Hi, the students need a bench rig for this season's ball, and I'd like you to design it. It's a two-roller intake: somebody hands it a ball at the mouth, it draws the ball in and holds it, and in reverse it throws the ball out again. We'll use it to find the right geometry before anyone builds the robot version, so we need exactly one this year. The ball is an inflated rubber one, 330 mm across and 0.4 kg. Gripped firmly it pushes back with about 80 N, and it can be driven into whatever stops it with about 75 N.

How hard the ball is squeezed, where it comes to rest and how far the mouth reaches out are the things we don't know yet. I want each of those three adjustable by at least 60 mm with ordinary workshop tools and no new parts. The rig stands at the edge of a workbench, indoors and dry, so the ball can leave over the edge. It has to run on batteries, away from any robot. Both rollers must run both ways and lose power when the operator lets go. The roller at the mouth should reach 1,500 rpm.

It lives on a shelf between sessions, so keep the rig within 850 x 850 mm and 450 mm high, not counting anything hand-held. One student carries the lot, so no more than 9 kg with drives, batteries and a ball. Try to keep new spending under $200. Anything we already own in the workshop is free to use.

**Design reasoning**

**What the ball asks for**

The worst loads are 80 N up on the gripping roller, 80 + 4 = 84 N down on the floor, and 75 N rearward on the stop. With rubber on rubber I take a friction of 1, so the roller also pulls the ball with up to 80 N. Nobody knows the final geometry, so the frame has to be easy to change.

**Decisions**

1. **Grip the ball between one top roller and a fixed floor.** Powered rollers above and below would need two linked drives inside the frame. With a fixed floor, one roller rolls the ball back to a stop bar. The taped roller's underside is 304.6 mm above the floor, which squeezes a 330 mm ball by 25 mm as it passes. The stop bar, at y 205, holds the ball where the roller still presses 10 mm into it.

2. **Put the second roller just beyond the floor's lip.** A plain lip would let the ball leave at rolling speed, half the top roller's 1.7 m/s surface speed. The lower roller is 34 mm across its sleeve and runs at 2.7 m/s at 1,500 rpm. Its crest stands 15 mm above the floor. The ball meets it while the top roller still presses about 6 mm into it, so one roller hands over to the other.

3. **Build the frame of half-inch PVC pipe.** It takes 5.7 m of pipe, about 1.3 kg. Aluminium extrusion of 20 mm section at 0.5 kg/m would weigh 2.9 kg, use up all of the mass allowance and cost several times as much. Plywood sides would need every adjustment slot cut in advance. The posts stand 508 mm apart across the mouth and 318 mm front to rear. That leaves room for the ball and, on the right, for a belt drive inside the posts.
   - The stop bar sees 75 × 508 / 4 = 9.5 N m. Over a section modulus of 667 mm³ that is 14 MPa, low for PVC.
   - It would bend about 10 mm if its ends turned freely. The sockets reduce that, and a soft ball tolerates it.

4. **Make connectors that slide.** Plumbing tees are closed and stop the pipe, so a new height would mean new pipe. Mine are printed octagons, 28.6 mm across, open as a C. The C's mouth is 18.2 mm wide and the pipe 21.34 mm, so a connector slides on from the pipe's end and can't pull off sideways. Self-drilling screws go through 4 mm holes into plain pipe and work in shear. To change a setting, take the screws out, slide, and drive them into fresh pipe.
   - Roller height: 11 screws. The rails carrying the drive move with the roller, so the belt keeps its length.
   - Stop bar: 2 screws.
   - Lower roller reach: 4 screws.

5. **Run the top roller in plain nylon bores.** The roller is a 22.2 x 1.6 mm aluminium tube. The 80 N up and 80 N of pull make 113 N together. Over 508 mm that is 14.4 N m, or 29 MPa over 498 mm³, and a bend of 0.8 mm. Ball bearings would add cost and bored seats. Instead the tube runs in two reamed 22.5 mm bores with dry PTFE. Belt pretension makes about 6 W there (30 N × 0.12 × 1.6 m/s), and nylon stands the warmth better than the PETG used elsewhere. Hose clamps against acetal washers set the end play.

6. **Drive the top roller by belt from a gearmotor.** A hand drill on this axis would have to be held up at 348 mm. The roller needs 80 N × 11.8 mm = 0.94 N m, and friction in its bores adds about 0.2 N m. The gearmotor's 0.9 N m through 24 and 30 teeth gives 1.1 N m, with 2.6 N m at peak for the moment a ball takes to pass. Its MDF plate slides along two rails in four straps until the belt is tight, then four screws fix it.

7. **Drive the lower roller with a cordless drill.** A workshop normally has a cordless drill to lend, so this costs only a socket. The shaft is 30 mm above bench level, so at the set reach the drill's battery can rest on the bench. Even the full 80 N at 17 mm radius needs 1.4 N m, against 3 N m rated and 5 N m peak, and the clutch limits a jam. At 5 N m the cross pin puts 166 N on each tube wall, or 26 MPa on 4 x 1.6 mm. A shaft that stood 70 to 90 mm out of its hangers could wind in a sleeve at 1,500 rpm. So its right end stops inside the hanger, and each hanger reaches 34 mm outward as a guard, which hides the left end and the drill's socket. The chuck itself turns open, as on any drill.

8. **Carry the lower roller on two forward arms.** At the mouth the ball presses with about 6.5/25 × 80 + 4 = 25 N. With the drill's 23 N and half the roller's weight, one arm may see 50 N, up to 260 mm ahead of the post at full reach. At the crossing's face that is 12.3 N m, or 18 MPa in the pipe. With a quarter of the top roller's load at the same time, the front post sees about 16 N m, or 33 MPa at its screw holes, the highest stress in the frame's pipes. PVC yields at about 50 MPa, but the holes' notches and creep aren't in that sum, so a drilled post must be load-tested, and reinforced if it cracks.

9. **Use an emptied small drill as the motor's speed control.** It brings a battery, a reversing switch and a trigger that cuts power on release. A printed cap in its nose holds a 20 A self-resetting breaker and a plug outlet. A stalled motor draws 12.6 V / 0.28 ohm = 45 A until the breaker opens, which switch and plug are rated for. Two 12 AWG leads are tied to the motor's can and hang in an arch, with slack for the height setting.

10. **Clamp the rig down behind its front posts.** A drill hanging at full reach tips the rig with 23 N × 246 mm = 5.7 N m about the front feet, more than its own weight surely holds. Beside the floor, two aluminium bars of 15 x 6 mm bridge the front and middle bearers. A workshop clamp 120 mm deep reaches in from the bench's edge and presses on each bar 45 mm behind the posts. That is 59 mm behind the feet's front edge, so 97 N between the two clamps is enough. At 300 N each, a bar sees 9.7 N m, or 108 MPa, which the aluminium bears.

**Making one of it**

- Posts, rails, bars and arms: sawn PVC pipe, deburred, with no holes to mark out.
- Connectors, clips, straps, pulleys, plugs and cap: printed PETG. Tooling makes no sense for one rig. The connectors print with the C upright, so it doesn't flex across its layers.
- Roller supports: printed nylon, then reamed.
- Hangers: printed, then bored for the bearings.
- Floor and drive plate: 3 mm MDF, laser cut. Thrust washers: laser-cut acetal.
- Roller tubes, hex shaft and clamp bars: sawn aluminium. The lower tube and the shaft are drilled for pins, the bars for screws.
- Sleeve: cut from latex tube.
- Bought, or taken from the workshop: gearmotor, belt, drills, two bench clamps, two flanged hex-bore bearings, collars, hose clamps, tape, pins, electrical parts and screws.

**Putting it together**

1. Slide the clips onto the three floor bearers, add corners and tees, join them with the lower rails, and screw the sockets.
2. Stand the posts and screw down the floor and the clamp bars.
3. Screw the crossings to the front posts and fit the arms.
4. Lower the motor rail, the upper rails with the stop bar, and the top bar over the posts. Screw them at height.
5. Fit the gearmotor to its plate and strap the plate to the rails.
6. Build the top roller with its belt and supports, lower it onto the front posts, screw the supports, tighten the belt, and screw the plate.
7. Pin the left plug to the shaft, add tube and right plug, float the sleeve on with air, and drive the long pin. Add collars, bearings and hangers, slide the whole onto the arms, and screw the hangers.
8. Clamp both bars to the bench, push the drill's socket onto the shaft, wire the control, and plug in the motor.

For service, the control's battery unlatches for charging, the motor unplugs, and the lower roller slides off the arms after four screws.

**Check against the brief**

- Adjustment of 60 mm each: met in travel, but not without new parts in the long run (see the last weak spot). Roller height moves 96 mm down and a few up, the stop bar 77 mm, of which 62 mm keep the ball in the top roller's grip, and the lower roller 93 mm, of which about 23 mm keep the hand-over between the rollers at this roller height. To keep it over 60 mm, the top roller must go down about 30 mm, and frame and motor must first be worked out for that squeeze.
- Size: met. About 705 mm from the left hanger to the motor's leads, 741 mm long (about 754 at full reach), 373 mm high as set.
- Mass of 9 kg: to be weighed with everything on. Rig, drives, batteries and ball come to an estimated 7.5 kg, which leaves 1.5 kg for covers, feeding cup, a stiffer lip, the connectors' clamps and any bench clamps carried along.
- Ball loads of 80 N and 75 N: met at the set roller height by the top roller (29 MPa of aluminium's 240) and the stop bar (14 MPa of PVC's 50), to be tested in the drilled front posts, and missed by the floor. A lower roller squeezes harder than 80 N, so it should go down in small steps, and its lowest setting must be worked out from the measured squeeze. In the floor, with the ball 65 mm ahead of the front bearer, 67 N × 65 mm over a contact patch 100 mm wide makes 29 MPa, and standard MDF is sure of only 23 MPa. The lip needs thicker board or a rib. The stop bar visibly bends.
- Drawing in, holding and throwing out over the bench's edge: to be tested. The lip stands 95 mm beyond the edge.
- Somebody handing it a ball: missed. It isn't safe by hand, and the covers and the feeding cup are still to be worked out.
- 1,500 rpm: not shown. It is the drill's unloaded speed, with nothing over. Speed under load is to be tested, and a faster drill borrowed if it falls short.
- Battery power, both directions, power off on release: met, as each drive has its own battery and reversing trigger. There is no brake, so the rollers coast.
- $200: not costed. Whatever the workshop lacks must be priced before ordering. Pipe, MDF, printed joints and a borrowed drill serve it.

Weak spots, all still open:

- A drill left on the shaft with its battery resting on the bench moves the centre of mass to an estimated 34 mm behind the front feet. If the drill hangs straight down, or at full reach, an unclamped rig can tip forward. Fit the drill only when both clamps are tight, and take it off before you loosen them. The rig needs a label that says so.
- With the lower roller more than about 13 mm further out, the ball leaves the top roller's grip before it meets the lower one, unless the top roller is lowered.
- The floor's lip is springy and may give up about half of the 6 mm grip at the mouth. To be tested once it is stiffened.
- A ball fed more than about 40 mm right of centre can touch the motor pulley, until a cover keeps it off.
- A very grippy ball may climb the stop bar if the trigger is held. Moving the bar forward should help.
- Belt and rollers are unguarded. Before release, the belt, its pulleys, the top roller's ends and the bare shaft beside the lower roller must get fixed covers, which take some of the 40 mm beside the ball. The right hanger's 25 mm bore needs a cover too, since a finger can reach the turning shaft's end 36 mm inside. The belt's cover has to close round the roller's tube, move with the height setting and still let the belt be tightened. A mouth open to this ball is open to an arm too, so the ball must be fed from a long-handled cup, never by hand. How long the handle must be, and how the cup lets go of the ball clear of the lower roller, has to be worked out. The model doesn't yet have the covers or the cup.
- Every new setting leaves holes, so much-used pipes will need replacing, and the brief allows no new parts. The sliding connectors need a clamp that leaves the pipe whole.

design.py (build123d, millimetres) builds the pieces and their assembly, and ends with product, the parts list, where each made piece names the folder of its shop programs. Its other words: bodies: what moves as one, the first standing still; joins: how the copies of a body hold; joints: a tree, each at 0 in the pose drawn; after: joints that move first; holds_by: the pair that keeps a setting, or hand, or load; loose: taken away before the rest moves; stops: copies that meet at the end of a range; couples: gears, screws, belts and cables; cables: drawn only; order: each copy with the way it comes from, and how far; show: about six seconds of the product at work; comes_out: pulls right out; edge: stands at a table's edge; in_place: wound, tied or threaded where it sits; carries: the load of its use; yearly: how many are made in a year; spec: the ratings, loads, sizes and flows of such a product; turn: leaves its place by turning; drives: what moves each axis; tools: tool points with their payload; tolerances: datums, sizes and fits that matter, by piece. Part 1 of 2:

FILE: design.py
"""Bench prototype of a two-roller intake for 330 mm balls, of PVC pipe in printed connectors."""

import math

from build123d import *


# x runs across the mouth, y rearward from the front posts, z up from the bench top.

# Frame pipe: half-inch schedule 40 PVC
PIPE_D = 21.34
PIPE_WALL = 2.77

# Connector family: an octagon round the pipe, open as a C where it slides
OCTAGON = 28.6
HALF = OCTAGON / 2
FLAT = HALF * math.tan(math.radians(22.5))  # half the width of one face
SOCKET_D = 21.7
GRIP = 38.1  # length of pipe in a socket or channel
REACH = HALF + GRIP  # from the channel's axis to the socket's mouth
HOLE_D = 4
HOLE_PITCH = 12.7
HOLES = [HOLE_PITCH * (k + 0.5) for k in range(3)]  # along a grip
CHANNEL_HOLES = [h - HALF for h in HOLES]
SOCKET_HOLES = [h + HALF for h in HOLES]
CROSSING_HOLES = [HOLE_PITCH * k for k in range(3)]
NOTCH_FLOOR = 8  # above the pipe's axis; the notch bares the pipe for a hose clamp
NOTCH_GAP = 17.5  # between its lips, so that they don't end in a knife edge
TEE_NOTCH = 12.7
CROSSING_NOTCH = 18
CROSSING_OFFSET = 26  # between the axes of two pipes that cross
LEAD_IN = 0.6
CLIP_LENGTH = 12.7

# Frame
WIDTH = 508  # between the posts' axes
DEPTH = 318
SIDE = WIDTH / 2
REAR_POST = 350
FRONT_POST = 360
BAR_LENGTH = WIDTH - OCTAGON
RAIL_LENGTH = DEPTH - OCTAGON
RAIL_Z = 266
TOP_BAR_Z = 318
STOP_BAR_Y = 205
MOTOR_RAIL_Z = 187
MOTOR_RAIL_LENGTH = 146
BEARER_Y = (0, DEPTH / 2, DEPTH)
ARM_LENGTH = 300
ARM_TAIL = 34  # behind the front post
ARM_X = SIDE + CROSSING_OFFSET
ARM_Z = 2 * GRIP - HALF  # its crossing stands on the corner
BENCH_EDGE = 55  # ahead of the front posts: the pan's lip, the arms and the lower roller overhang it

# Pan
BOARD = 3
PAN_WIDTH = 422
PAN_LENGTH = 625
PAN_LIP = 150  # ahead of the front posts
PAN_TOP = OCTAGON + BOARD
PAN_SCREW_X = SIDE - REACH - CLIP_LENGTH / 2  # over the outer floor clips, which butt against the sockets
PAN_SCREWS = [(s * PAN_SCREW_X, y) for y in BEARER_Y for s in (-1, 1)]
SCORE_WIDTH = 0.9
SCORE_DEPTH = 0.3
BOARD_HOLE_D = 4.5

# Clamp bars: beside the pan, each bridges the front and middle bearers, so that a clamp from the bench's edge presses behind the front posts
CLAMP_BAR = (15, 180, 6)
CLAMP_BAR_X = SIDE - SOCKET_HOLES[1]  # its screws go through the sockets' middle holes
CLAMP_BAR_HOLES = [(0, s * DEPTH / 4) for s in (-1, 1)]

# Top roller: 7/8 inch tube, running on dry PTFE lubricant in supports of nylon, which bears 150 C.
# At 1.6 m/s the belt's 30 N of pretension make 0.06 MPa m/s and 6 W in the right journal, and the tube sheds that at 30 K
# above the room. A ball passes in 0.3 s, at up to 0.2 MPa m/s.
ROLLER_D = 22.2
ROLLER_WALL = 1.6
ROLLER_BORE = ROLLER_D - 2 * ROLLER_WALL
ROLLER_Y = -CROSSING_OFFSET
ROLLER_Z = 348
ROLLER_START = -292
ROLLER_LENGTH = 608
JOURNAL_D = 22.5
END_PLAY = 0.5  # each side, set by the hose clamps
THRUST_WASHER = 1  # keeps a hose clamp's worm out of the support's notch
THRUST_BORE = 22.8
TAPE = 0.7
TAPE_START = -104
TAPE_LENGTH = 253
TAPE_LEAD = 36
TAPE_GAP = 5
TAPE_TURNS = 5  # open turns between the two closed ends
TAPE_FIRST_GAP = 38
END_PLUG_LENGTH = 19
PLUG_RIM = 2
PLUG_SCREW = 5  # from the tube's end
PLUG_PLAY = 0.3  # plugs push in, and are screwed or pinned
BAND_WIDTH = 12.7
BAND = 0.7

# Belt drive: HTD 5M
PITCH = 5
BELT_WIDTH = 15
BELT_TEETH = 100
BELT_BACK = 1.17  # outside the pitch line
BELT_LAND = 0.57  # inside the pitch line
BELT_TOOTH = [(0.58, 1.94), (1.07, 1.61), (1.44, 0.97), (1.8, 0)]  # half a tooth: along, deep
BELT_X = 217
ROLLER_TEETH = 30
MOTOR_TEETH = 24
GROOVE_DEPTH = 2.2
GROOVE_MOUTH = 3.4
GROOVE_FOOT = 3.1
GROOVE_R = 1.4
PULLEY_FACE = 17
FLANGE = 1.4
FLANGE_RISE = 1.7
PULLEY_LENGTH = 2 * FLANGE + PULLEY_FACE + FLANGE_RISE
PULLEY_X = BELT_X + PULLEY_FACE / 2 + FLANGE  # the outer face of both pulleys
HUB_D = 34
HUB_LENGTH = 18
HUB_SCREW = PULLEY_LENGTH + HUB_LENGTH / 2
HUB_SCREW_LENGTH = 32  # through both walls of the tube; its point ends inside the hub
ROLLER_R = ROLLER_TEETH * PITCH / (2 * math.pi)
MOTOR_R = MOTOR_TEETH * PITCH / (2 * math.pi)
BELT_SPAN = PITCH * (BELT_TEETH - (ROLLER_TEETH + MOTOR_TEETH) / 2) / 4
CENTRES = BELT_SPAN + math.sqrt(BELT_SPAN**2 - (ROLLER_R - MOTOR_R) ** 2 / 2)
BELT_TAPER = math.asin((ROLLER_R - MOTOR_R) / CENTRES)
BELT_RUN = CENTRES * math.cos(BELT_TAPER)
MOTOR_Z = (RAIL_Z + MOTOR_RAIL_Z) / 2
MOTOR_Y = ROLLER_Y + math.sqrt(CENTRES**2 - (ROLLER_Z - MOTOR_Z) ** 2)  # slid back until the belt is tight

# Drive plate: it slides along its two rails in four straps until the belt is tight, and is then screwed to the rails under
# each strap: 35 N a screw at the drive's peak. Sizes are from the motor's axis, along y and z
PLATE_X = SIDE - PIPE_D / 2  # the face that lies on the rails
PLATE_WIDTH = 80
PLATE_HEIGHT = 138
PLATE_CORNER = 2
STRAP_SPREAD = 31
STRAP_WIDTH = 12
STRAP_WALL = 3
STRAP_EAR = 3.5
STRAP_SCREW = 21  # from the pipe's axis
STRAPS = [(s * STRAP_SPREAD, z - MOTOR_Z) for z in (RAIL_Z, MOTOR_RAIL_Z) for s in (-1, 1)]
STRAP_SCREWS = [(u, v + s * STRAP_SCREW) for u, v in STRAPS for s in (-1, 1)]
STRAP_SCREW_LENGTH = 14

# Gearmotor: a 775 motor of 15,000 rpm on an 8:1 planetary gearbox
GEARBOX_D = 42
GEARBOX_LENGTH = 45
BOSS_D = 25
BOSS_HEIGHT = 2.5
BOSS_PLAY = 0.3
GEARBOX_PCD = 35  # the face of IG42 and PG42 gearboxes: a 25 boss, and four M4 on 35
GEARBOX_THREAD = 8
GEARBOX_SCREWS = [(GEARBOX_PCD / 2 * math.cos(math.radians(a)), GEARBOX_PCD / 2 * math.sin(math.radians(a))) for a in range(45, 360, 90)]
MOTOR_D = 42
MOTOR_LENGTH = 66
TAB_SPREAD = 15
TAB_LENGTH = 7
SHOULDER_D = 17
SHOULDER = PLATE_X - PULLEY_X
MOTOR_SHAFT = SHOULDER + PULLEY_LENGTH - 0.8  # ends inside the pulley, so that the washer clamps it
MOTOR_SHAFT_THREAD = 14
MOTOR_SCREW_LENGTH = 10
TIE_WIDTH, TIE_THICK, TIE_HEAD = 3.6, 1.2, (6.4, 4.6, 6.2)  # relieves the motor's tabs

# Lower roller: 1 1/4 inch tube on a half-inch hex shaft
HEX = 12.7
HEX_PLAY = 0.35
SHAFT_START = -318
SHAFT_LENGTH = 610  # its right end stops inside the hanger
SHAFT_GUARD = 34  # the hangers reach this far outward, round the shaft's end and the drill's socket
SHAFT_END_BREAK = 0.35  # filed off the corners
HANGER_DROP = 32
HANGER_CORNER = 13
LOWER_Y = -177
LOWER_Z = ARM_Z - HANGER_DROP
TUBE_D = 31.75
TUBE_WALL = 1.6
TUBE_BORE = TUBE_D - 2 * TUBE_WALL
TUBE_START = -193
TUBE_LENGTH = 422
SLEEVE_D = 34
SLEEVE_LENGTH = 409
SLEEVE_BORE = 30.5  # stretched 4%: it is floated over the tube on compressed air
HEX_PLUG_LENGTH = 25
RIM_CHAMFER = 1  # leads the sleeve on
PIN_D = 4  # hole for 5/32 inch spring pins
PIN_LENGTHS = (25.4, TUBE_D)  # the left pin ends inside its plug; the right one goes through the tube too, flush, beside the sleeve
PIN_WALL, PIN_CHAMFER, PIN_SLOT = 0.8, 0.75, 0.48
PIN_INSET = (TUBE_LENGTH - SLEEVE_LENGTH) / 2
PIN_X = (TUBE_START + PIN_INSET, TUBE_START + TUBE_LENGTH - PIN_INSET)

# Flanged ball bearing FR8 with a half-inch hex bore, and its collar
BEARING_D = 28.575
BEARING_WIDTH = 7.9
BEARING_FLANGE_D = 31.1
BEARING_FLANGE = 1.6
INNER_RING_D = 19
SEAT_D = 28.5
SEAT_DEPTH = 7
SEAT_RELIEF_D = 25
BEARING_X = ARM_X - HALF - BEARING_FLANGE  # the flange's inner face
COLLAR_D = 24
COLLAR_WIDTH = 8
COLLAR_NOSE = 1

# Screws
# Self-drilling screws go through the connectors' holes and make their own in the plain pipe, where they work in shear.
SCREW_D, SCREW_PITCH, SCREW_LENGTH = 3.9, 1.3, 13
PAN_SCREW_LENGTH = 16  # its full thread reaches through pan and clip into the bearer
SCREW_HEAD_D, SCREW_HEAD = 7.5, 2.8
DRILL_POINT_D, DRILL_POINT = 3.1, 3.5
M4, M4_PITCH = 4, 0.7
WASHER_BORE = 4.3
PULLEY_WASHER_D, PULLEY_WASHER = 20, 1.5
STRAP_WASHER_D, STRAP_WASHER = 9, 0.8
GEARBOX_WASHER_D, GEARBOX_WASHER = 12, 1

# Drills
SOCKET_OD = 18
SOCKET_LENGTH = 26
SOCKET_DEPTH = 18
SHANK_HEX = 6.35
SHANK_LENGTH = 30
SHANK_HELD = 24
CHUCK_X = SHAFT_START + SOCKET_DEPTH - SOCKET_LENGTH - SHANK_LENGTH + SHANK_HELD
SPINDLE_D = 16
SEAM = 0.6  # between the halves of a drill's shell
DRILL_REST = (44.5, 190)  # edge of its battery's side button, from the spindle: across, and down the handle
DRILL_LEAN = 90 + math.degrees(math.atan2(*DRILL_REST) - math.asin(LOWER_Z / math.hypot(*DRILL_REST)))

# Speed control: a small drill, emptied of motor, gears and chuck; a printed cap in its nose carries an outlet and a breaker
CONTROL_AT = (535, 120, 0)
CONTROL_HEADING = 208
CONTROL_AXIS = 152  # height of its barrel
CONTROL_COLLAR = (38, 56)  # its clutch collar, along the barrel
CONTROL_NOSE = 72
ROOM_D, ROOM_END = 36, -50  # where the motor and gears were
SWITCH, SWITCH_AT = (30, 16, 14), (-15, 0, 120)
SWITCH_TERMINALS = [(SWITCH_AT[0] + s * SWITCH[0] / 4, -SWITCH[1] / 4, SWITCH_AT[2] + SWITCH[2]) for s in (-1, 1)]
TRIGGER_TRAVEL = 6
BATTERY_STEM = (24, -21, 38, 34, 14)  # foot, middle, length, width, corner radius
BATTERY_STEM_HEIGHT = 46
BATTERY_PLAY = 0.2
WIRE_WAY = (10, 14)  # up the grip, from the battery's contacts to the switch
LATCH, LATCH_GAP, LATCH_BARB = (8, 1.5, 22), 1.5, 0.8  # a spring tongue in each flank of the stem
CAP_SPIGOT = 16
CAP_SCREW = sum(CONTROL_COLLAR) / 2
POLE, POLE_LENGTH, POLE_LAP, POLE_WALL = 7.9, 24.6, 8, 1  # Powerpole 45 housing: square, long, mated over, hood's wall
POLE_DETENT = 0.4
OUTLET_X = CONTROL_NOSE + POLE_LAP - POLE_LENGTH  # its rear end
BREAKER, BREAKER_RISE, BREAKER_SEAT = (26, 20, 6), 8, 8  # blade type: its body, above the barrel's axis, depth in the cap
BREAKER_X = CONTROL_COLLAR[1] - CAP_SPIGOT + BREAKER_SEAT - BREAKER[0]
BLADE, BLADE_SPREAD = (6.5, 5.2, 0.8), 4.6
BLADES = [(BREAKER_X - BLADE[0], s * BLADE_SPREAD, CONTROL_AXIS + BREAKER_RISE) for s in (-1, 1)]
GLUE_LINE = 0.15
LEAD_D = 3.4  # 12 AWG
LEAD_BEND = 13

# Ball
BALL_D = 330  # 13 inch; for another size the stop bar is set again
BALL_WALL = 1.2
BALL_KG = 0.4
BALL_Z = PAN_TOP + BALL_D / 2
BALL_Y = STOP_BAR_Y - math.sqrt(((BALL_D + PIPE_D) / 2) ** 2 - (RAIL_Z - BALL_Z) ** 2)  # against the stop bar
MOUTH_Y = LOWER_Y + math.sqrt(((BALL_D + SLEEVE_D) / 2) ** 2 - (BALL_Z - LOWER_Z) ** 2)  # against the lower roller, and still 6 in the top one's grip

PIPES = {"Front post": FRONT_POST, "Rear post": REAR_POST, "Cross bar": BAR_LENGTH, "Side rail": RAIL_LENGTH, "Motor rail": MOTOR_RAIL_LENGTH, "Arm": ARM_LENGTH}

X, Y, Z = Vector(1, 0, 0), Vector(0, 1, 0), Vector(0, 0, 1)
FROM_BASE = (Align.CENTER, Align.CENTER, Align.MIN)


def place(origin, z, x=None):
    """The place at origin whose own z and x point as given."""
    return Location(Plane(origin, x_dir=x, z_dir=z))


def radial(along, angle, radius):
    """A place on the side of something that lies along z, its own z pointing outward."""
    return Pos(0, 0, along) * Rot(0, 0, angle) * Pos(radius, 0, 0) * Rot(0, 90, 0)


def octagon(plane):
    with BuildSketch(plane) as section:
        RegularPolygon(HALF, 8, major_radius=False, rotation=22.5)
    return section.sketch


def open_octagon(plane):
    """The octagon less its three faces toward -x: bored, it is a C that slides on from the pipe's end."""
    with BuildSketch(plane) as section:
        Polygon((-FLAT, -HALF), (FLAT, -HALF), (HALF, -FLAT), (HALF, FLAT), (FLAT, HALF), (-FLAT, HALF), align=None)
    return section.sketch


def hexagon(plane, across):
    with BuildSketch(plane) as section:
        RegularPolygon(across / 2, 6, major_radius=False)
    return section.sketch


def half_section(points):
    """Points (radius, height) of something that is revolved about z."""
    with BuildSketch(Plane.XZ) as section:
        Polygon(*points, align=None)
    return section.sketch


def cut_bore(mouth, d, depth, through=False):
    """A bore along the z of its mouth, with a lead-in at each open end."""
    with Locations(mouth):
        Cylinder(d / 2, depth, align=FROM_BASE, mode=Mode.SUBTRACT)
    with Locations(mouth, *[mouth * Pos(0, 0, depth) * Rot(180, 0, 0)] * through):
        Cone(d / 2 + LEAD_IN, d / 2, LEAD_IN, align=FROM_BASE, mode=Mode.SUBTRACT)


def cut_hex_bore(across, depth):
    """A hexagon through the piece along z, with a lead-in at both ends."""
    extrude(hexagon(Plane.XY, across), amount=depth, mode=Mode.SUBTRACT)
    for z, way in ((0, 1), (depth, -1)):
        loft([hexagon(Plane.XY.offset(z), across + 2 * LEAD_IN), hexagon(Plane.XY.offset(z + way * LEAD_IN), across)], mode=Mode.SUBTRACT)


def cut_screw_holes(frame, stations, angles):
    """Rows of screw holes through the walls round the z of frame."""
    with Locations(*[frame * radial(h, a, HALF / 2) for h in stations for a in angles]):
        Cylinder(HOLE_D / 2, HALF / 2 + 1, align=FROM_BASE, mode=Mode.SUBTRACT)


def cut_pin_holes(*stations):
    """Holes along y for the spring pins, through two flats of the hexagon."""
    with Locations(*[radial(h, 90, 0) for h in stations]):
        Cylinder(PIN_D / 2, SLEEVE_D, mode=Mode.SUBTRACT)


def cut_notch(frame, end, length):
    """The notch for a hose clamp at a socket's end, on the x side of frame."""
    for floor, width in ((NOTCH_FLOOR, OCTAGON), (0, NOTCH_GAP)):
        with Locations(frame * Pos(floor, 0, end)):
            Box(HALF, width, length, align=(Align.MIN, Align.CENTER, Align.MAX), mode=Mode.SUBTRACT)


# ---------------------------------------------------------------- pipes and tubes


def tube(d, wall, length):
    with BuildPart() as part:
        with BuildSketch():
            Circle(d / 2)
            Circle(d / 2 - wall, mode=Mode.SUBTRACT)
        extrude(amount=length)
    return part.part


def pipe(name):
    return tube(PIPE_D, PIPE_WALL, PIPES[name])


def make_front_post():
    return pipe("Front post")


def make_rear_post():
    return pipe("Rear post")


def make_cross_bar():
    return pipe("Cross bar")


def make_side_rail():
    return pipe("Side rail")


def make_motor_rail():
    return pipe("Motor rail")


def make_arm():
    return pipe("Arm")


def make_top_roller_tube():
    return tube(ROLLER_D, ROLLER_WALL, ROLLER_LENGTH)


def make_lower_roller_tube():
    with BuildPart() as roller:
        add(tube(TUBE_D, TUBE_WALL, TUBE_LENGTH))
        cut_pin_holes(PIN_X[1] - TUBE_START)
    return roller.part


def make_roller_sleeve():
    return tube(SLEEVE_D, (SLEEVE_D - SLEEVE_BORE) / 2, SLEEVE_LENGTH)


def make_thrust_washer():
    return tube(OCTAGON, (OCTAGON - THRUST_BORE) / 2, THRUST_WASHER)


def make_lower_shaft():
    end = HEX / math.sqrt(3) - SHAFT_END_BREAK
    rim = end + 2
    with BuildPart() as shaft:
        extrude(hexagon(Plane.XY, HEX), amount=SHAFT_LENGTH)
        revolve(half_section([(0, 0), (end, 0), (rim, 2), (rim, SHAFT_LENGTH - 2), (end, SHAFT_LENGTH), (0, SHAFT_LENGTH)]), Axis.Z, mode=Mode.INTERSECT)
        cut_pin_holes(*[x - SHAFT_START for x in PIN_X])
    return shaft.part


def make_clamp_bar():
    with BuildPart() as bar:
        with BuildSketch():
            Rectangle(*CLAMP_BAR[:2])
            with Locations(*CLAMP_BAR_HOLES):
                Circle(BOARD_HOLE_D / 2, mode=Mode.SUBTRACT)
        extrude(amount=CLAMP_BAR[2])
    return bar.part


# ---------------------------------------------------------------- printed connectors
# Each has its channel along z, open toward -x, and prints with the C upright.

BED = Plane.XY.offset(-HALF)
BRANCH = place((0, 0, 0), X, Z)  # a tee's socket
SIDE_BRANCH = place((0, 0, 0), -Y, Z)  # a corner's second socket
CROSS_TUBE = place((CROSSING_OFFSET, 0, 0), Y, Z)


def tee(branches, notched=False):
    with BuildPart() as part:
        extrude(open_octagon(BED), amount=GRIP)
        extrude(open_octagon(Plane.XZ), amount=HALF, both=True)  # gussets beside the socket
        for branch in branches:
            extrude(octagon(Plane(branch)), amount=REACH)
        with Locations((-FLAT, 0, 0)):  # the channel's mouth stays clear
            Box(HALF, OCTAGON, OCTAGON, align=(Align.MAX, Align.CENTER, Align.CENTER), mode=Mode.SUBTRACT)
        cut_bore(Location(BED), SOCKET_D, GRIP, through=True)
        for branch in branches:
            cut_bore(branch * Pos(0, 0, REACH) * Rot(180, 0, 0), SOCKET_D, GRIP)
            cut_screw_holes(branch, SOCKET_HOLES, (90, 180, 270))
            cut_screw_holes(branch, SOCKET_HOLES[:2] if notched else SOCKET_HOLES, (0,))
            if notched:
                cut_notch(branch, REACH, TEE_NOTCH)
        cut_screw_holes(Location(), CHANNEL_HOLES, (90,) if SIDE_BRANCH in branches else (90, 270))
    return part.part


def make_tee():
    return tee([BRANCH])


def make_notched_tee():
    return tee([BRANCH], notched=True)


def make_corner():
    return tee([BRANCH, SIDE_BRANCH])


def crossing(bore, long=True):
    """A channel with a closed tube passing square behind it."""
    length = REACH if long else OCTAGON
    stations = CROSSING_HOLES if long else CROSSING_HOLES[:1]
    with BuildPart() as part:
        extrude(open_octagon(BED), amount=GRIP)
        Box(CROSSING_OFFSET, OCTAGON, OCTAGON, align=(Align.MIN, Align.CENTER, Align.CENTER))
        extrude(octagon(Plane(CROSS_TUBE).offset(-HALF)), amount=length)
        cut_bore(Location(BED), SOCKET_D, GRIP, through=True)
        cut_bore(CROSS_TUBE * Pos(0, 0, -HALF), bore, length, through=True)
        cut_screw_holes(Location(), CHANNEL_HOLES, (90, 270))
        cut_screw_holes(CROSS_TUBE, stations, (90, 180))
        cut_screw_holes(CROSS_TUBE, stations[:2], (0,))
        if long:
            cut_notch(CROSS_TUBE, GRIP, CROSSING_NOTCH)
    return part.part


def make_roller_support():
    return crossing(JOURNAL_D)


def make_arm_crossing():
    return crossing(SOCKET_D)


def make_short_crossing():
    return crossing(SOCKET_D, long=False)


def make_hanger():
    """A channel on the arm, and under it a ring whose bearing seat faces +y."""
    with BuildPart() as hanger:
        extrude(open_octagon(Plane.XY), amount=GRIP / 2, both=True)
        with BuildSketch(Plane.XZ) as ring:
            Rectangle(HANGER_DROP + GRIP / 2, GRIP, align=(Align.MIN, Align.CENTER))
            fillet(ring.vertices().group_by(Axis.X)[-1], HANGER_CORNER)
        extrude(amount=HALF, both=True)
        cut_bore(Pos(0, 0, -GRIP / 2), SOCKET_D, GRIP, through=True)
        with Locations((HANGER_DROP, -HALF, 0)):  # guard round the turning shaft; it stands on the printer's bed too
            Box(SEAT_RELIEF_D + 5, SHAFT_GUARD, GRIP, align=(Align.CENTER, Align.MAX, Align.CENTER))
        seat = place((HANGER_DROP, HALF, 0), -Y)
        cut_bore(seat, SEAT_RELIEF_D, OCTAGON + SHAFT_GUARD, through=True)
        cut_bore(seat, SEAT_D, SEAT_DEPTH)
        cut_screw_holes(Pos(0, 0, -GRIP / 2), HOLES, (90, 270))
    return hanger.part


def make_floor_clip():
    """Fills the room between bearer and pan, under each screw and under the ball's path"""
    with BuildPart() as clip:
        extrude(open_octagon(Plane.XY), amount=CLIP_LENGTH / 2, both=True)
        cut_bore(Pos(0, 0, -CLIP_LENGTH / 2), SOCKET_D, CLIP_LENGTH, through=True)
        cut_screw_holes(Location(), (0,), (0, 90))
    return clip.part


def make_pipe_strap():
    """Lies snug round a pipe along z, its ears toward -x and flat on the plate."""
    foot = -PIPE_D / 2
    with BuildPart() as strap:
        with BuildSketch(Plane.YZ.offset(foot)) as ears:
            Rectangle(2 * STRAP_SCREW + STRAP_WIDTH, STRAP_WIDTH)
            chamfer(ears.vertices(), STRAP_WIDTH / 4)
            with Locations((-STRAP_SCREW, 0), (STRAP_SCREW, 0)):
                Circle(BOARD_HOLE_D / 2, mode=Mode.SUBTRACT)
        extrude(amount=STRAP_EAR)
        for radius, mode in ((PIPE_D / 2 + STRAP_WALL, Mode.ADD), (PIPE_D / 2, Mode.SUBTRACT)):
            with BuildSketch() as bow:
                Rectangle(radius - foot, 2 * radius, align=(Align.MAX, Align.CENTER))
                Circle(radius)
                with Locations((foot, 0)):
                    Rectangle(2 * radius, 2 * radius, align=(Align.MAX, Align.CENTER), mode=Mode.SUBTRACT)
            extrude(amount=STRAP_WIDTH / 2, both=True, mode=mode)
    return strap.part


# ---------------------------------------------------------------- pulleys and plugs


def pulley_blank(teeth):
    """HTD 5M teeth between two flanges; the upper one rises at 45 degrees, so that it prints unsupported."""
    tip = teeth * PITCH / (2 * math.pi) - BELT_LAND
    rim, top = tip + FLANGE_RISE, FLANGE + PULLEY_FACE
    with BuildSketch() as groove:
        Polygon((0.3, GROOVE_MOUTH / 2), (-GROOVE_DEPTH, GROOVE_FOOT / 2), (-GROOVE_DEPTH, -GROOVE_FOOT / 2), (0.3, -GROOVE_MOUTH / 2), align=None)
        fillet(groove.vertices().sort_by(Axis.X)[:2], GROOVE_R)
    with BuildPart() as blank:
        revolve(half_section([(0, 0), (rim, 0), (rim, FLANGE), (tip, FLANGE), (tip, top), (rim, top + FLANGE_RISE), (rim, PULLEY_LENGTH), (0, PULLEY_LENGTH)]), Axis.Z)
        with BuildSketch(Plane.XY.offset(FLANGE)):
            with PolarLocations(tip, teeth):
                add(groove.sketch)
        extrude(amount=PULLEY_FACE, mode=Mode.SUBTRACT)
    return blank.part


def make_roller_pulley():
    with BuildPart() as pulley:
        add(pulley_blank(ROLLER_TEETH))
        Cylinder(HUB_D / 2, PULLEY_LENGTH + HUB_LENGTH, align=FROM_BASE)
        chamfer(pulley.edges().sort_by(Axis.Z)[-1], LEAD_IN)
        cut_bore(Location(), JOURNAL_D, PULLEY_LENGTH + HUB_LENGTH, through=True)
        with Locations(radial(HUB_SCREW, 0, HUB_D / 2)):
            CounterBoreHole(HOLE_D / 2, HOLE_D + 0.2, LEAD_IN, HUB_D / 4)
    return pulley.part


def make_motor_pulley():
    with BuildPart() as pulley:
        add(pulley_blank(MOTOR_TEETH))
        cut_hex_bore(HEX + HEX_PLAY, PULLEY_LENGTH)
    return pulley.part


def plug_outline(rim_d, bore, length):
    rim, r, end = rim_d / 2, (bore - PLUG_PLAY) / 2, PLUG_RIM + length
    return half_section([(0, 0), (rim - RIM_CHAMFER, 0), (rim, RIM_CHAMFER), (rim, PLUG_RIM), (r, PLUG_RIM), (r, end - 1), (r - 1, end), (0, end)])


def make_end_plug():
    """Closes an end of the top roller and covers its cut edge."""
    with BuildPart() as plug:
        revolve(plug_outline(ROLLER_D, ROLLER_BORE, END_PLUG_LENGTH), Axis.Z)
    return plug.part


def make_hex_plug():
    with BuildPart() as plug:
        revolve(plug_outline(TUBE_D, TUBE_BORE, HEX_PLUG_LENGTH), Axis.Z)
        cut_hex_bore(HEX + HEX_PLAY, PLUG_RIM + HEX_PLUG_LENGTH)
        cut_pin_holes(PLUG_RIM + PIN_INSET)
    return plug.part


def make_outlet_cap():
    """Takes the chuck's place in the speed control. Its face is on z = 0, and its x is the control's up."""
    collar = CONTROL_NOSE - CONTROL_COLLAR[1]
    spigot, end = (ROOM_D - PLUG_PLAY) / 2, collar + CAP_SPIGOT
    with BuildPart() as cap:
        revolve(half_section([(0, 0), (17, 0), (21, 4), (25, collar - 2), (25, collar), (spigot, collar), (spigot, end - 1), (spigot - 1, end), (0, end)]), Axis.Z)
        seat, sections = CONTROL_NOSE - OUTLET_X, []
        for z, play in ((0, GLUE_LINE), (seat, GLUE_LINE), (seat + 2, -POLE_WALL), (end, -POLE_WALL)):  # the outlet's pocket, a sloped shoulder, a way for the leads
            with BuildSketch(Plane.XY.offset(z), mode=Mode.PRIVATE) as section:
                Rectangle(POLE + 2 * play, 2 * POLE + 2 * play)
            sections.append(section.sketch)
        loft(sections, ruled=True, mode=Mode.SUBTRACT)
        with Locations((BREAKER_RISE, 0, end - BREAKER_SEAT)):
            Box(BREAKER[2] + 2 * GLUE_LINE, BREAKER[1] + 2 * GLUE_LINE, BREAKER_SEAT, align=FROM_BASE, mode=Mode.SUBTRACT)
    return cap.part


# ---------------------------------------------------------------- hardboard


def make_pan():
    with BuildPart() as pan:
        with BuildSketch():
            with Locations((0, -PAN_LIP)):
                Rectangle(PAN_WIDTH, PAN_LENGTH, align=(Align.CENTER, Align.MIN))
            with Locations(*PAN_SCREWS):
                Circle(BOARD_HOLE_D / 2, mode=Mode.SUBTRACT)
        extrude(amount=BOARD)
        with Locations((0, -PAN_LIP, BOARD)):  # scored centre line
            Box(SCORE_WIDTH, PAN_LENGTH, SCORE_DEPTH, align=(Align.CENTER, Align.MIN, Align.MAX), mode=Mode.SUBTRACT)
    return pan.part


def make_drive_plate():
    with BuildPart() as plate:
        with BuildSketch():
            RectangleRounded(PLATE_WIDTH, PLATE_HEIGHT, PLATE_CORNER)
            Circle((BOSS_D + BOSS_PLAY) / 2, mode=Mode.SUBTRACT)
            with Locations(*GEARBOX_SCREWS, *STRAP_SCREWS):
                Circle(BOARD_HOLE_D / 2, mode=Mode.SUBTRACT)
            with Locations(*STRAPS):  # for the screws into the rails
                Circle(HOLE_D / 2, mode=Mode.SUBTRACT)
        extrude(amount=BOARD)
    return plate.part


# ---------------------------------------------------------------- bought: belt, tape, clamps, bearings


def on_belt(s, h):
    """The point s along the belt, clockwise from the top of the roller's pulley, and h outside the pitch line."""
    a, wrap = BELT_TAPER, MOTOR_R * (math.pi - 2 * BELT_TAPER)
    if s < BELT_RUN:
        return (ROLLER_R + h) * math.sin(a) + s * math.cos(a), (ROLLER_R + h) * math.cos(a) - s * math.sin(a)
    s -= BELT_RUN
    if s < wrap:
        t = math.pi / 2 - a - s / MOTOR_R
        return CENTRES + (MOTOR_R + h) * math.cos(t), (MOTOR_R + h) * math.sin(t)
    s -= wrap
    if s < BELT_RUN:
        return CENTRES + (MOTOR_R + h) * math.sin(a) - s * math.cos(a), -(MOTOR_R + h) * math.cos(a) - s * math.sin(a)
    t = a - math.pi / 2 - (s - BELT_RUN) / ROLLER_R
    return (ROLLER_R + h) * math.cos(t), (ROLLER_R + h) * math.sin(t)


def make_belt():
    half = [(u, -BELT_LAND - deep) for u, deep in BELT_TOOTH]
    tooth = [(-u, h) for u, h in half[::-1]] + half
    (x1, y1), (x2, y2) = on_belt(0, BELT_BACK), on_belt(BELT_RUN, BELT_BACK)
    with BuildPart() as belt:
        with BuildSketch():
            with BuildLine():
                Line((x1, y1), (x2, y2))
                ThreePointArc((x2, y2), (CENTRES + MOTOR_R + BELT_BACK, 0), (x2, -y2))
                Line((x2, -y2), (x1, -y1))
                ThreePointArc((x1, -y1), (-ROLLER_R - BELT_BACK, 0), (x1, y1))
            make_face()
            Polygon(*[on_belt((k + 0.5) * PITCH + u, h) for k in range(BELT_TEETH) for u, h in tooth][::-1], align=None, mode=Mode.SUBTRACT)
        extrude(amount=BELT_WIDTH / 2, both=True)
    return belt.part


def make_grip_tape():
    """Wound closed at both ends and open between, so that the tube shows between the turns."""
    r = ROLLER_D / 2
    with BuildPart() as turn:
        with BuildSketch(Plane.XZ):
            with Locations((r + TAPE / 2, 0)):
                Rectangle(4 * TAPE, TAPE_GAP)
        sweep(path=Edge.make_helix(TAPE_LEAD, TAPE_LEAD / 2, r), is_frenet=True)
    with BuildPart() as tape:
        add(tube(ROLLER_D + 2 * TAPE, TAPE, TAPE_LENGTH))
        for k in range(2 * TAPE_TURNS):
            with Locations(Pos(0, 0, TAPE_FIRST_GAP + k * TAPE_LEAD / 2) * Rot(0, 0, 180 * (k + 1) + 10)):
                add(turn.part, mode=Mode.SUBTRACT)
    return tape.part


def make_hose_clamp():
    r = ROLLER_D / 2
    worm = place((r + 5, 0, BAND_WIDTH / 2), Y)
    with BuildPart() as clamp:
        Cylinder(r + BAND, BAND_WIDTH, align=FROM_BASE)
        with Locations((r + 1.5, 0, BAND_WIDTH / 2)):
            Box(7, 14, BAND_WIDTH)
        with Locations(worm):
            Cylinder(4.6, 16)
            Cylinder(2.5, 10, align=FROM_BASE)
        extrude(hexagon(Plane(worm).offset(10), 8), amount=4)
        Hole(r)
    return clamp.part


def make_bearing_outer_ring():
    r, inner = BEARING_D / 2, INNER_RING_D / 2 + 0.05
    with BuildPart() as ring:
        revolve(half_section([(inner, 0.4), (r - 2, 0.4), (r - 2, 0), (BEARING_FLANGE_D / 2, 0), (BEARING_FLANGE_D / 2, BEARING_FLANGE), (r, BEARING_FLANGE),
                              (r, BEARING_WIDTH - 0.4), (r - 0.4, BEARING_WIDTH), (inner, BEARING_WIDTH)]), Axis.Z)
    return ring.part


def make_bearing_inner_ring():
    with BuildPart() as ring:
        Cylinder(INNER_RING_D / 2, BEARING_WIDTH, align=FROM_BASE)
        extrude(hexagon(Plane.XY, HEX + 0.05), amount=BEARING_WIDTH, mode=Mode.SUBTRACT)
    return ring.part


COLLAR_SCREW = radial((COLLAR_WIDTH + COLLAR_NOSE) / 2, 90, HEX / 2)


def make_shaft_collar():
    """Its nose touches the bearing's inner ring only."""
    nose = INNER_RING_D / 2 - 0.5
    with BuildPart() as collar:
        revolve(half_section([(0, 0), (nose, 0), (nose, COLLAR_NOSE), (COLLAR_D / 2, COLLAR_NOSE), (COLLAR_D / 2, COLLAR_WIDTH), (0, COLLAR_WIDTH)]), Axis.Z)
        extrude(hexagon(Plane.XY, HEX + 0.05), amount=COLLAR_WIDTH, mode=Mode.SUBTRACT)
        with Locations(COLLAR_SCREW):
            Cylinder(M4 / 2, COLLAR_D / 2, align=FROM_BASE, mode=Mode.SUBTRACT)
    return collar.part


def make_ball():
    """Round as it is sold: it is soft, and gives where the top roller presses into it."""
    with BuildPart() as ball:
        Sphere(BALL_D / 2)
        Sphere(BALL_D / 2 - BALL_WALL, mode=Mode.SUBTRACT)
    return ball.part


# ---------------------------------------------------------------- bought: screws


def make_self_drilling_screw(length=SCREW_LENGTH):
    r, point, head = SCREW_D / 2, DRILL_POINT_D / 2, SCREW_HEAD_D / 2
    with BuildPart() as screw:
        revolve(half_section([(0, -length), (point, 1 - length), (point, DRILL_POINT - 0.5 - length), (r, DRILL_POINT - length), (r, 0), (head, 0), (head, SCREW_HEAD), (0, SCREW_HEAD)]), Axis.Z)
        fillet(screw.edges().filter_by(GeomType.CIRCLE).sort_by(Axis.Z)[-1], SCREW_HEAD / 2)
        with Locations((0, 0, SCREW_HEAD)):  # cross recess
            Box(SCREW_D, SCREW_D / 4, SCREW_HEAD, mode=Mode.SUBTRACT)
            Box(SCREW_D / 4, SCREW_D, SCREW_HEAD, mode=Mode.SUBTRACT)
    return screw.part


def make_spring_pin(length):
    with BuildPart() as pin:
        Cylinder(PIN_D / 2, length)
        chamfer(pin.edges().filter_by(GeomType.CIRCLE), PIN_CHAMFER, PIN_WALL / 2)
        Cylinder(PIN_D / 2 - PIN_WALL, length, mode=Mode.SUBTRACT)
        with Locations((0, -PIN_D / 2, 0)):
            Box(PIN_SLOT, PIN_D, length, mode=Mode.SUBTRACT)
    return pin.part


def make_button_screw(length):
    with BuildPart() as screw:
        revolve(half_section([(0, -length), (1.55, -length), (M4 / 2, 0.5 - length), (M4 / 2, 0), (3.8, 0), (3.8, 0.4), (3.2, 1.3), (1.7, 2.2), (0, 2.2)]), Axis.Z)
        extrude(hexagon(Plane.XY.offset(2.2), 2.5), amount=-1.5, mode=Mode.SUBTRACT)
    return screw.part


def make_set_screw():
    with BuildPart() as screw:
        revolve(half_section([(0, -5), (1.5, -5), (M4 / 2, -4.5), (M4 / 2, 0), (0, 0)]), Axis.Z)
        extrude(hexagon(Plane.XY, 2), amount=-2, mode=Mode.SUBTRACT)
    return screw.part


def make_lock_nut():
    with BuildPart() as nut:
        extrude(hexagon(Plane.XY, 7), amount=3.2)
        Cylinder(3.3, 5, align=FROM_BASE)
        Hole(M4 / 2)
    return nut.part


def make_washer(d, thickness):
    return tube(d, (d - WASHER_BORE) / 2, thickness)


# ---------------------------------------------------------------- bought: gearmotor, its face on z = 0 and its shaft along +z

MOTOR_END = -GEARBOX_LENGTH - MOTOR_LENGTH
MOTOR_TABS = [(s * TAB_SPREAD, 0, MOTOR_END - TAB_LENGTH) for s in (-1, 1)]
TIE_AT = MOTOR_END + MOTOR_LENGTH / 2  # between the cooling slots
TIED_LEADS = [(s * LEAD_D / 2, (MOTOR_D + LEAD_D) / 2) for s in (-1, 1)]  # side by side under the can


def make_gearbox():
    r = GEARBOX_D / 2
    seams = [p for z in (-14, -32) for p in ((r, z + 0.4), (r - 0.4, z), (r, z - 0.4))]
    with BuildPart() as gearbox:
        revolve(half_section([(0, BOSS_HEIGHT), (BOSS_D / 2 - 0.4, BOSS_HEIGHT), (BOSS_D / 2, BOSS_HEIGHT - 0.4), (BOSS_D / 2, 0), (r, 0), *seams, (r, -GEARBOX_LENGTH), (0, -GEARBOX_LENGTH)]), Axis.Z)
        with Locations((0, 0, BOSS_HEIGHT)):
            Hole(SHOULDER_D / 2 + 0.03, BOSS_HEIGHT + 20)
        with Locations(*GEARBOX_SCREWS):
            Hole(M4 / 2, GEARBOX_THREAD)
    return gearbox.part


def make_gearbox_shaft():
    with BuildPart() as shaft:
        with Locations((0, 0, -20)):
            Cylinder(SHOULDER_D / 2, 20 + SHOULDER, align=FROM_BASE)
        extrude(hexagon(Plane.XY, HEX), amount=MOTOR_SHAFT)
        with Locations((0, 0, MOTOR_SHAFT)):
            Hole(M4 / 2, MOTOR_SHAFT_THREAD)
    return shaft.part


def make_motor():
    r = MOTOR_D / 2
    with BuildPart() as motor:
        revolve(half_section([(0, -GEARBOX_LENGTH), (r - 1, -GEARBOX_LENGTH), (r, -GEARBOX_LENGTH - 1), (r, MOTOR_END + 1), (r - 1, MOTOR_END), (8, MOTOR_END), (7.5, MOTOR_END - 4), (0, MOTOR_END - 4)]), Axis.Z)
        with Locations(*[radial(z, a, r) for z in (-GEARBOX_LENGTH - 9, MOTOR_END + 13) for a in range(45, 360, 90)]):  # cooling slots
            Box(5, 14, 6, mode=Mode.SUBTRACT)
        with Locations(*MOTOR_TABS):
            Box(0.8, 4.8, TAB_LENGTH, align=FROM_BASE)
    return motor.part


def make_cable_tie():
    """Drawn tight round the motor's can and both leads."""
    with BuildPart() as tie:
        with Locations((MOTOR_D / 2 + TIE_HEAD[1] / 2, 0, 0)):
            Box(TIE_HEAD[1], TIE_HEAD[0], TIE_HEAD[2])
        for wall, mode in ((TIE_THICK, Mode.ADD), (0, Mode.SUBTRACT)):
            with BuildSketch():
                Circle(MOTOR_D / 2 + wall)
                with Locations(*TIED_LEADS):
                    Circle(LEAD_D / 2 + wall)
                make_hull()
            extrude(amount=TIE_WIDTH / 2, both=True, mode=mode)
    return tie.part


# ---------------------------------------------------------------- bought: drills, pointing along +x


def barrel(points, height=0):
    """Adds a body of revolution about a spindle along x, from points (x, radius)."""
    with BuildSketch(Plane.XY.offset(height)) as section:
        Polygon((points[0][0], 0), *points, (points[-1][0], 0), align=None)
    revolve(section.sketch, Axis((0, 0, height), X))


def slices(rows):
    """Level sections of a handle or battery, from rows (z, middle x, length, width, corner radius)."""
    sections = []
    for z, x, length, width, corner in rows:
        with BuildSketch(Plane.XY.offset(z)) as section:
            with Locations((x, 0)):
                RectangleRounded(length, width, corner)
        sections.append(section.sketch)
    return sections


def make_drive_socket():
    """Half-inch six-point socket on a quarter-inch hex shank; its mouth is at z = 0."""
    with BuildPart() as socket:
        revolve(half_section([(0, 0), (SOCKET_OD / 2, 0), (SOCKET_OD / 2, SOCKET_LENGTH - 2), (SOCKET_OD / 2 - 2, SOCKET_LENGTH), (0, SOCKET_LENGTH)]), Axis.Z)
        extrude(hexagon(Plane.XY.offset(SOCKET_LENGTH), SHANK_HEX), amount=SHANK_LENGTH)
        extrude(hexagon(Plane.XY, HEX + 0.1), amount=SOCKET_DEPTH, mode=Mode.SUBTRACT)
    return socket.part


def make_drill_chuck():
    with BuildPart() as chuck:
        barrel([(-85, SPINDLE_D / 2), (-62, SPINDLE_D / 2), (-62, 20), (-59, 22), (-26, 22), (-12, 18), (-8, 12), (0, 9)])
        with Locations(*[Rot(a, 0, 0) * Pos(-42, 0, 23.2) * Rot(0, 90, 0) for a in range(0, 360, 30)]):  # finger flutes
            Cylinder(2.2, 26, mode=Mode.SUBTRACT)
        extrude(hexagon(Plane.YZ, SHANK_HEX), amount=-SHANK_HELD, mode=Mode.SUBTRACT)
    return chuck.part


def cut_seam(x, z, length, height):
    """The seam between a shell's halves, where it crosses a level face."""
    with Locations((x, 0, z)):
        Box(length, SEAM, height, mode=Mode.SUBTRACT)


def make_drill_nose():
    with BuildPart() as nose:
        barrel([(-79, 25), (-72, 24.5), (-63, 22.5)])
        with Locations(place((-79, 0, 0), X)):
            Cylinder(SPINDLE_D / 2 + 0.03, 25, align=FROM_BASE, mode=Mode.SUBTRACT)
    return nose.part


def make_drill_clutch_collar():
    with BuildPart() as collar:
        barrel([(-103, 28), (-88, 28), (-79, 26.5)])
        for a in range(0, 360, 24):  # grip ribs
            with BuildSketch(Plane.XY.rotated((a, 0, 0)).offset(25)):
                with Locations((-86, 0)):
                    SlotOverall(12, 4.5)
            extrude(amount=4)
        with Locations(place((-85, 0, 0), X)):
            Cylinder(SPINDLE_D / 2 + 0.03, 25, align=FROM_BASE, mode=Mode.SUBTRACT)
    return collar.part


def make_drill_gear_case():
    with BuildPart() as case:
        barrel([(-132, 28), (-106, 28), (-103, 26)])
        with Locations((-120, 0, 26)):  # hump over the gear shift
            Box(24, 26, 10)
        with Locations(*[Rot(a, 0, 0) * Pos(-124, 0, 27) * Rot(0, 90, 0) for a in range(45, 360, 90)]):  # screw bosses
            Cylinder(4, 16)
    return case.part


def make_drill_housing():
    with BuildPart() as housing:
        barrel([(-240, 22), (-236, 26), (-222, 28), (-190, 29), (-132, 29)])
        loft(slices([(-52, -178, 62, 40, 17), (-36, -174, 80, 46, 17), (-15, -176, 84, 48, 17)]))
        with Locations(*[(x, s * 28, 0) for x in range(-208, -190, 7) for s in (-1, 1)]):  # vents
            Box(3, 8, 22, mode=Mode.SUBTRACT)
        with Locations(*[(x, 0, 28) for x in (-226, -216)]):  # slots in the crown
            Box(4, 26, 8, mode=Mode.SUBTRACT)
        with Locations(*[(-162, s * 29, 0) for s in (-1, 1)]):  # sunk side panels
            Box(46, 4, 18, mode=Mode.SUBTRACT)
        cut_seam(-172, 29, 80, 2 * SEAM)
        with Locations((-152, 0, 28)):  # gear selector
            Box(20, 16, 6)
        with Locations((-160, 0, -40)):  # reversing button
            Box(12, 52, 7)
    return housing.part


def make_drill_grip():
    with BuildPart() as grip:
        loft(slices([(-150, -200, 58, 40, 17), (-125, -196, 52, 37, 17), (-85, -188, 54, 38, 17), (-52, -184, 50, 38, 17)]))
    return grip.part


def make_drill_trigger():
    with BuildPart() as trigger:
        loft(slices([(-78, -150, 14, 16, 5), (-66, -153, 10, 16, 4), (-52, -151, 13, 16, 5)]))
    return trigger.part


def make_drill_foot():
    with BuildPart() as foot:
        loft(slices([(-186, -178, 132, 86, 30), (-174, -178, 130, 84, 30), (-162, -188, 100, 64, 26), (-150, -200, 62, 44, 19)]), ruled=True)
        with Locations((-141, 0, -162)):  # toe, with the seat of a spare bit
            Box(36, 44, 20)
        with Locations((-133, 0, -152)):
            Box(10, 26, 6, mode=Mode.SUBTRACT)
        cut_seam(-141, -152, 36, 2 * SEAM)
    return foot.part


def make_drill_battery():
    with BuildPart() as battery:
        extrude(slices([(-186, -178, 130, 84, 30)])[0], amount=-44)
        fillet(battery.edges().group_by(Axis.Z)[0], 5)
        with Locations((-178, 0, -DRILL_REST[1])):  # release buttons
            Box(28, 2 * DRILL_REST[0], 16, align=(Align.CENTER, Align.CENTER, Align.MAX))
    return battery.part


def latch_barbs(play=0):
    """Sections of both barbs, each with a lead-in above."""
    foot, flank = BATTERY_STEM[0] + LATCH[2] - 4, BATTERY_STEM[3] / 2
    with BuildSketch(Plane.YZ.offset(BATTERY_STEM[1])) as barbs:
        Polygon((flank, foot - play), (flank + LATCH_BARB + play, foot - play), (flank + LATCH_BARB + play, foot + 1 + play), (flank, foot + 4 + play), align=None)
        mirror(about=Plane.YZ)
    return barbs.sketch


def cut_wire_way():
    with Locations((BATTERY_STEM[1], 0, BATTERY_STEM[0])):
        Box(*WIRE_WAY, SWITCH_AT[2] - BATTERY_STEM[0], align=FROM_BASE, mode=Mode.SUBTRACT)


def cut_room(start, end):
    with Locations(place((start, 0, CONTROL_AXIS), X)):
        Cylinder(ROOM_D / 2, end - start, align=FROM_BASE, mode=Mode.SUBTRACT)


def make_control_housing():
    with BuildPart() as housing:
        cap_seam = [(-40, 27), (-40 + SEAM, 27 - SEAM), (-40 + 2 * SEAM, 27)]  # where the end cap meets the shell
        barrel([(-58, 20), (-55, 25), *cap_seam, (20, 27), (CONTROL_COLLAR[0], 26)], CONTROL_AXIS)
        loft(slices([(118, -8, 58, 36, 14), (140, -6, 76, 44, 14)]))
        with Locations((8, 0, 125)):  # reversing button, which the pulled trigger locks
            Box(11, 44, 6)
        with Locations(*[(x, s * 27, CONTROL_AXIS + 2) for x in (-34, -28, -22) for s in (-1, 1)]):  # vents
            Box(2.5, 6, 16, mode=Mode.SUBTRACT)
        with Locations((4, 0, CONTROL_AXIS + 27)):  # window of the gear selector
            Box(22, 18, 6, mode=Mode.SUBTRACT)
        cut_room(ROOM_END, CONTROL_COLLAR[0])
        cut_wire_way()
        with Locations(SWITCH_AT):
            Box(*SWITCH[:2], CONTROL_AXIS - SWITCH_AT[2], align=FROM_BASE, mode=Mode.SUBTRACT)
    return housing.part


def make_control_selector():
    with BuildPart() as selector:
        with Locations((4, 0, CONTROL_AXIS + 24)):
            Box(21, 17, 5, align=FROM_BASE)
        fillet(selector.edges().filter_by(Axis.Z), 3)
    return selector.part


def make_control_nose():
    with BuildPart() as nose:
        barrel(list(zip(CONTROL_COLLAR, (26, 25))), CONTROL_AXIS)
        with Locations(*[Pos(0, 0, CONTROL_AXIS) * Rot(a, 0, 0) * Pos(CAP_SCREW, 0, 26) for a in range(0, 360, 30) if a != 180]):
            Box(12, 4, 3, mode=Mode.SUBTRACT)
        with Locations((CAP_SCREW, 0, CONTROL_AXIS - 26)):  # flat under the cap's screw
            Box(12, 12, 4, mode=Mode.SUBTRACT)
        cut_room(*CONTROL_COLLAR)
    return nose.part

def make_control_grip():
    with BuildPart() as grip:
        loft(slices([(24, -24, 56, 48, 20), (55, -21, 50, 45, 20), (90, -17, 46, 38, 17), (118, -15, 44, 35, 15)]))
        foot, middle, length, width, corner = BATTERY_STEM
        extrude(slices([(foot, middle, length + 2 * BATTERY_PLAY, width + 2 * BATTERY_PLAY, corner)])[0], amount=BATTERY_STEM_HEIGHT + BATTERY_PLAY, mode=Mode.SUBTRACT)
        extrude(latch_barbs(BATTERY_PLAY), amount=LATCH[0] / 2 + BATTERY_PLAY, both=True, mode=Mode.SUBTRACT)
        cut_wire_way()
        with Locations((10, 0, 95)):  # the trigger sinks in here
            Box(2 * TRIGGER_TRAVEL + 5, 15, 23, align=FROM_BASE, mode=Mode.SUBTRACT)
    return grip.part


def make_control_switch():
    with BuildPart() as switch:
        with Locations(SWITCH_AT):
            Box(*SWITCH, align=FROM_BASE)
    return switch.part


def make_control_trigger():
    with BuildPart() as trigger:
        loft(slices([(96, 15, 13, 14, 5), (106, 13, 10, 14, 4), (118, 14, 12, 14, 5)]))
    return trigger.part


def make_control_battery():
    """Its stem pushes up into the grip, and comes out for charging when the two buttons are pinched."""
    with BuildPart() as battery:
        loft(slices([(0, -16, 80, 52, 20), (12, -17, 80, 54, 21), (24, -23, 62, 51, 21)]), ruled=True)
        extrude(slices([BATTERY_STEM])[0], amount=BATTERY_STEM_HEIGHT)
        foot, middle, _, width, _ = BATTERY_STEM
        with Locations(*[(middle, s * (width - LATCH[1]) / 2, foot) for s in (-1, 1)]):
            Box(LATCH[0] + LATCH_GAP, LATCH[1] + 2 * LATCH_GAP, LATCH[2] + LATCH_GAP, align=FROM_BASE, mode=Mode.SUBTRACT)
            Box(*LATCH, align=FROM_BASE)
        extrude(latch_barbs(), amount=LATCH[0] / 2, both=True)
        with Locations((middle, 0, 16)):  # buttons
            Box(16, 56, 10)
    return battery.part


def make_breaker():
    with BuildPart() as breaker:
        with Locations((BREAKER_X, 0, CONTROL_AXIS + BREAKER_RISE)):
            Box(*BREAKER, align=(Align.MIN, Align.CENTER, Align.CENTER))
        with Locations(*BLADES):
            Box(*BLADE, align=(Align.MIN, Align.CENTER, Align.CENTER))
    return breaker.part


def make_powerpole_pair():
    """Two genderless housings side by side, along x from their rear end: each tongue goes under its mate's hood, and their detents hook."""
    body, inner, half = POLE_LENGTH - POLE_LAP, POLE - 2 * POLE_WALL, POLE / 2 - POLE_WALL
    above, below = (Align.MIN, Align.CENTER, Align.MIN), (Align.MIN, Align.CENTER, Align.MAX)
    with BuildPart() as pair:
        Box(body, 2 * POLE, POLE, align=(Align.MIN, Align.CENTER, Align.CENTER))
        with Locations((body, 0, 0)):
            Box(POLE_LAP, 2 * POLE, POLE / 2, align=above)
        with Locations(*[(body, s * POLE / 2, 0) for s in (-1, 1)]):
            Box(POLE_LAP, inner, half, align=above, mode=Mode.SUBTRACT)
            Box(POLE_LAP, inner, half, align=below)
            Box(POLE_LAP / 4, inner, POLE_DETENT, align=below, mode=Mode.SUBTRACT)
            with Locations((POLE_LAP * 3 / 4, 0, 0)):
                Box(POLE_LAP / 4, inner, POLE_DETENT, align=above)
    return pair.part


# ---------------------------------------------------------------- places
# Pairs are left, then right. Pipes lie along their own z.

SIDES = (-1, 1)
POSTS = [Pos(x, y, 0) * Rot(0, 0, turn) for x, y, turn in ((-SIDE, 0, 90), (SIDE, 0, 180), (-SIDE, DEPTH, 0), (SIDE, DEPTH, 270))]
CORNERS = [post * Pos(0, 0, HALF) for post in POSTS]
BEARERS = [place((-BAR_LENGTH / 2, y, HALF), X, Z) for y in BEARER_Y]
LOWER_RAILS = [place((s * SIDE, HALF, HALF), Y, Z) for s in SIDES]
BEARER_TEES = [place((s * SIDE, BEARER_Y[1], HALF), -Y, -s * X) for s in SIDES]
CLIPS = [place((x, y, HALF), X, Z) for y in BEARER_Y for x in (-PAN_SCREW_X, 0, PAN_SCREW_X)]
CROSSINGS = [place((s * SIDE, 0, ARM_Z), -Z, s * X) for s in SIDES]
ARMS = [place((s * ARM_X, ARM_TAIL - ARM_LENGTH, ARM_Z), Y, Z) for s in SIDES]

UPPER_RAILS = [place((s * SIDE, HALF, RAIL_Z), Y, Z) for s in SIDES]
MOTOR_RAIL = place((SIDE, HALF, MOTOR_RAIL_Z), Y, Z)
RAIL_TEES = [place((s * SIDE, y, RAIL_Z), Z, way) for y, way in ((0, Y), (DEPTH, -Y)) for s in SIDES] + [place((SIDE, 0, MOTOR_RAIL_Z), Z, Y)]
TOP_TEES = [place((s * SIDE, DEPTH, TOP_BAR_Z), -Z, -s * X) for s in SIDES]
STOP_TEES = [place((s * SIDE, STOP_BAR_Y, RAIL_Z), Y, -s * X) for s in SIDES]
TOP_BAR = place((-BAR_LENGTH / 2, DEPTH, TOP_BAR_Z), X, Z)
STOP_BAR = place((-BAR_LENGTH / 2, STOP_BAR_Y, RAIL_Z), X, Z)
SUPPORTS = [place((s * SIDE, 0, ROLLER_Z), Z, -Y) for s in SIDES]

PLATE = place((PLATE_X - BOARD, MOTOR_Y, MOTOR_Z), X, Y)
GEARMOTOR = place((PLATE_X, MOTOR_Y, MOTOR_Z), -X, Y)
STRAP_PLACES = [place((SIDE, MOTOR_Y + u, MOTOR_Z + v), Y, X) for u, v in STRAPS]
BELT = place((BELT_X, ROLLER_Y, ROLLER_Z), -X, (0, MOTOR_Y - ROLLER_Y, MOTOR_Z - ROLLER_Z))


def meshed(centre, belt_tooth):
    """A pulley at that centre of the belt, turned so that a groove takes that tooth."""
    u, v = on_belt((belt_tooth + 0.5) * PITCH, 0)
    return BELT * Pos(centre, 0, BELT_X - PULLEY_X) * Rot(0, 0, math.degrees(math.atan2(v, u - centre)))


ROLLER_PULLEY = meshed(0, BELT_TEETH - 7)
MOTOR_PULLEY = meshed(CENTRES, 42)
MOTOR_SHAFT_PLACE = MOTOR_PULLEY * Pos(0, 0, -SHOULDER)
HUB_WAY = Plane(ROLLER_PULLEY).x_dir


def on_roller(x, way=1, turn=0):
    return place((x, ROLLER_Y, ROLLER_Z), way * X, HUB_WAY) * Rot(0, 0, turn)


def on_shaft(x, way=1):
    return place((x, LOWER_Y, LOWER_Z), way * X, Z)


THRUST_WASHERS = [on_roller(-SIDE - HALF - END_PLAY, -1), on_roller(SIDE + GRIP + END_PLAY)]
HOSE_CLAMPS = [at * Pos(0, 0, THRUST_WASHER) for at in THRUST_WASHERS]
HANGERS = [place((s * ARM_X, LOWER_Y, ARM_Z), s * Y, -Z) for s in SIDES]
BEARINGS = [on_shaft(s * BEARING_X, s) for s in SIDES]
COLLARS = [on_shaft(s * BEARING_X, -s) for s in SIDES]
CHUCK, DRILL = (Pos(CHUCK_X, LOWER_Y, LOWER_Z) * Rot(turn, 0, 0) for turn in (90, DRILL_LEAN))
CONTROL = Pos(CONTROL_AT) * Rot(0, 0, CONTROL_HEADING)
OUTLET_CAP = CONTROL * place((CONTROL_NOSE, 0, CONTROL_AXIS), -X, Z)
OUTLET = CONTROL * Pos(OUTLET_X, 0, CONTROL_AXIS)
MOTOR_PLUG = OUTLET * Pos(2 * POLE_LENGTH - POLE_LAP, 0, 0) * Rot(0, 180, 0)


def screws(frames, stations, *ways):
    """Screws at these stations along each pipe or channel, their heads on the connector's faces that look these ways."""
    return [place((at * Pos(0, 0, h)).position + HALF * way, way) for at in frames for h in stations for way in ways]


def from_ends(length, inset):
    return inset, length - inset


CLIP_SCREWS = screws(CLIPS, [0], -Y)
BASE_SCREWS = [
    *screws(BEARERS[::2], from_ends(BAR_LENGTH, HOLES[1]), Y), *screws(BEARERS[1:2], from_ends(BAR_LENGTH, HOLES[0]), Z),
    *screws(LOWER_RAILS, HOLES[1:2], Z), *screws(BEARER_TEES, CHANNEL_HOLES[1:2], Z), *screws(LOWER_RAILS, [RAIL_LENGTH - HOLES[1]], X),
]
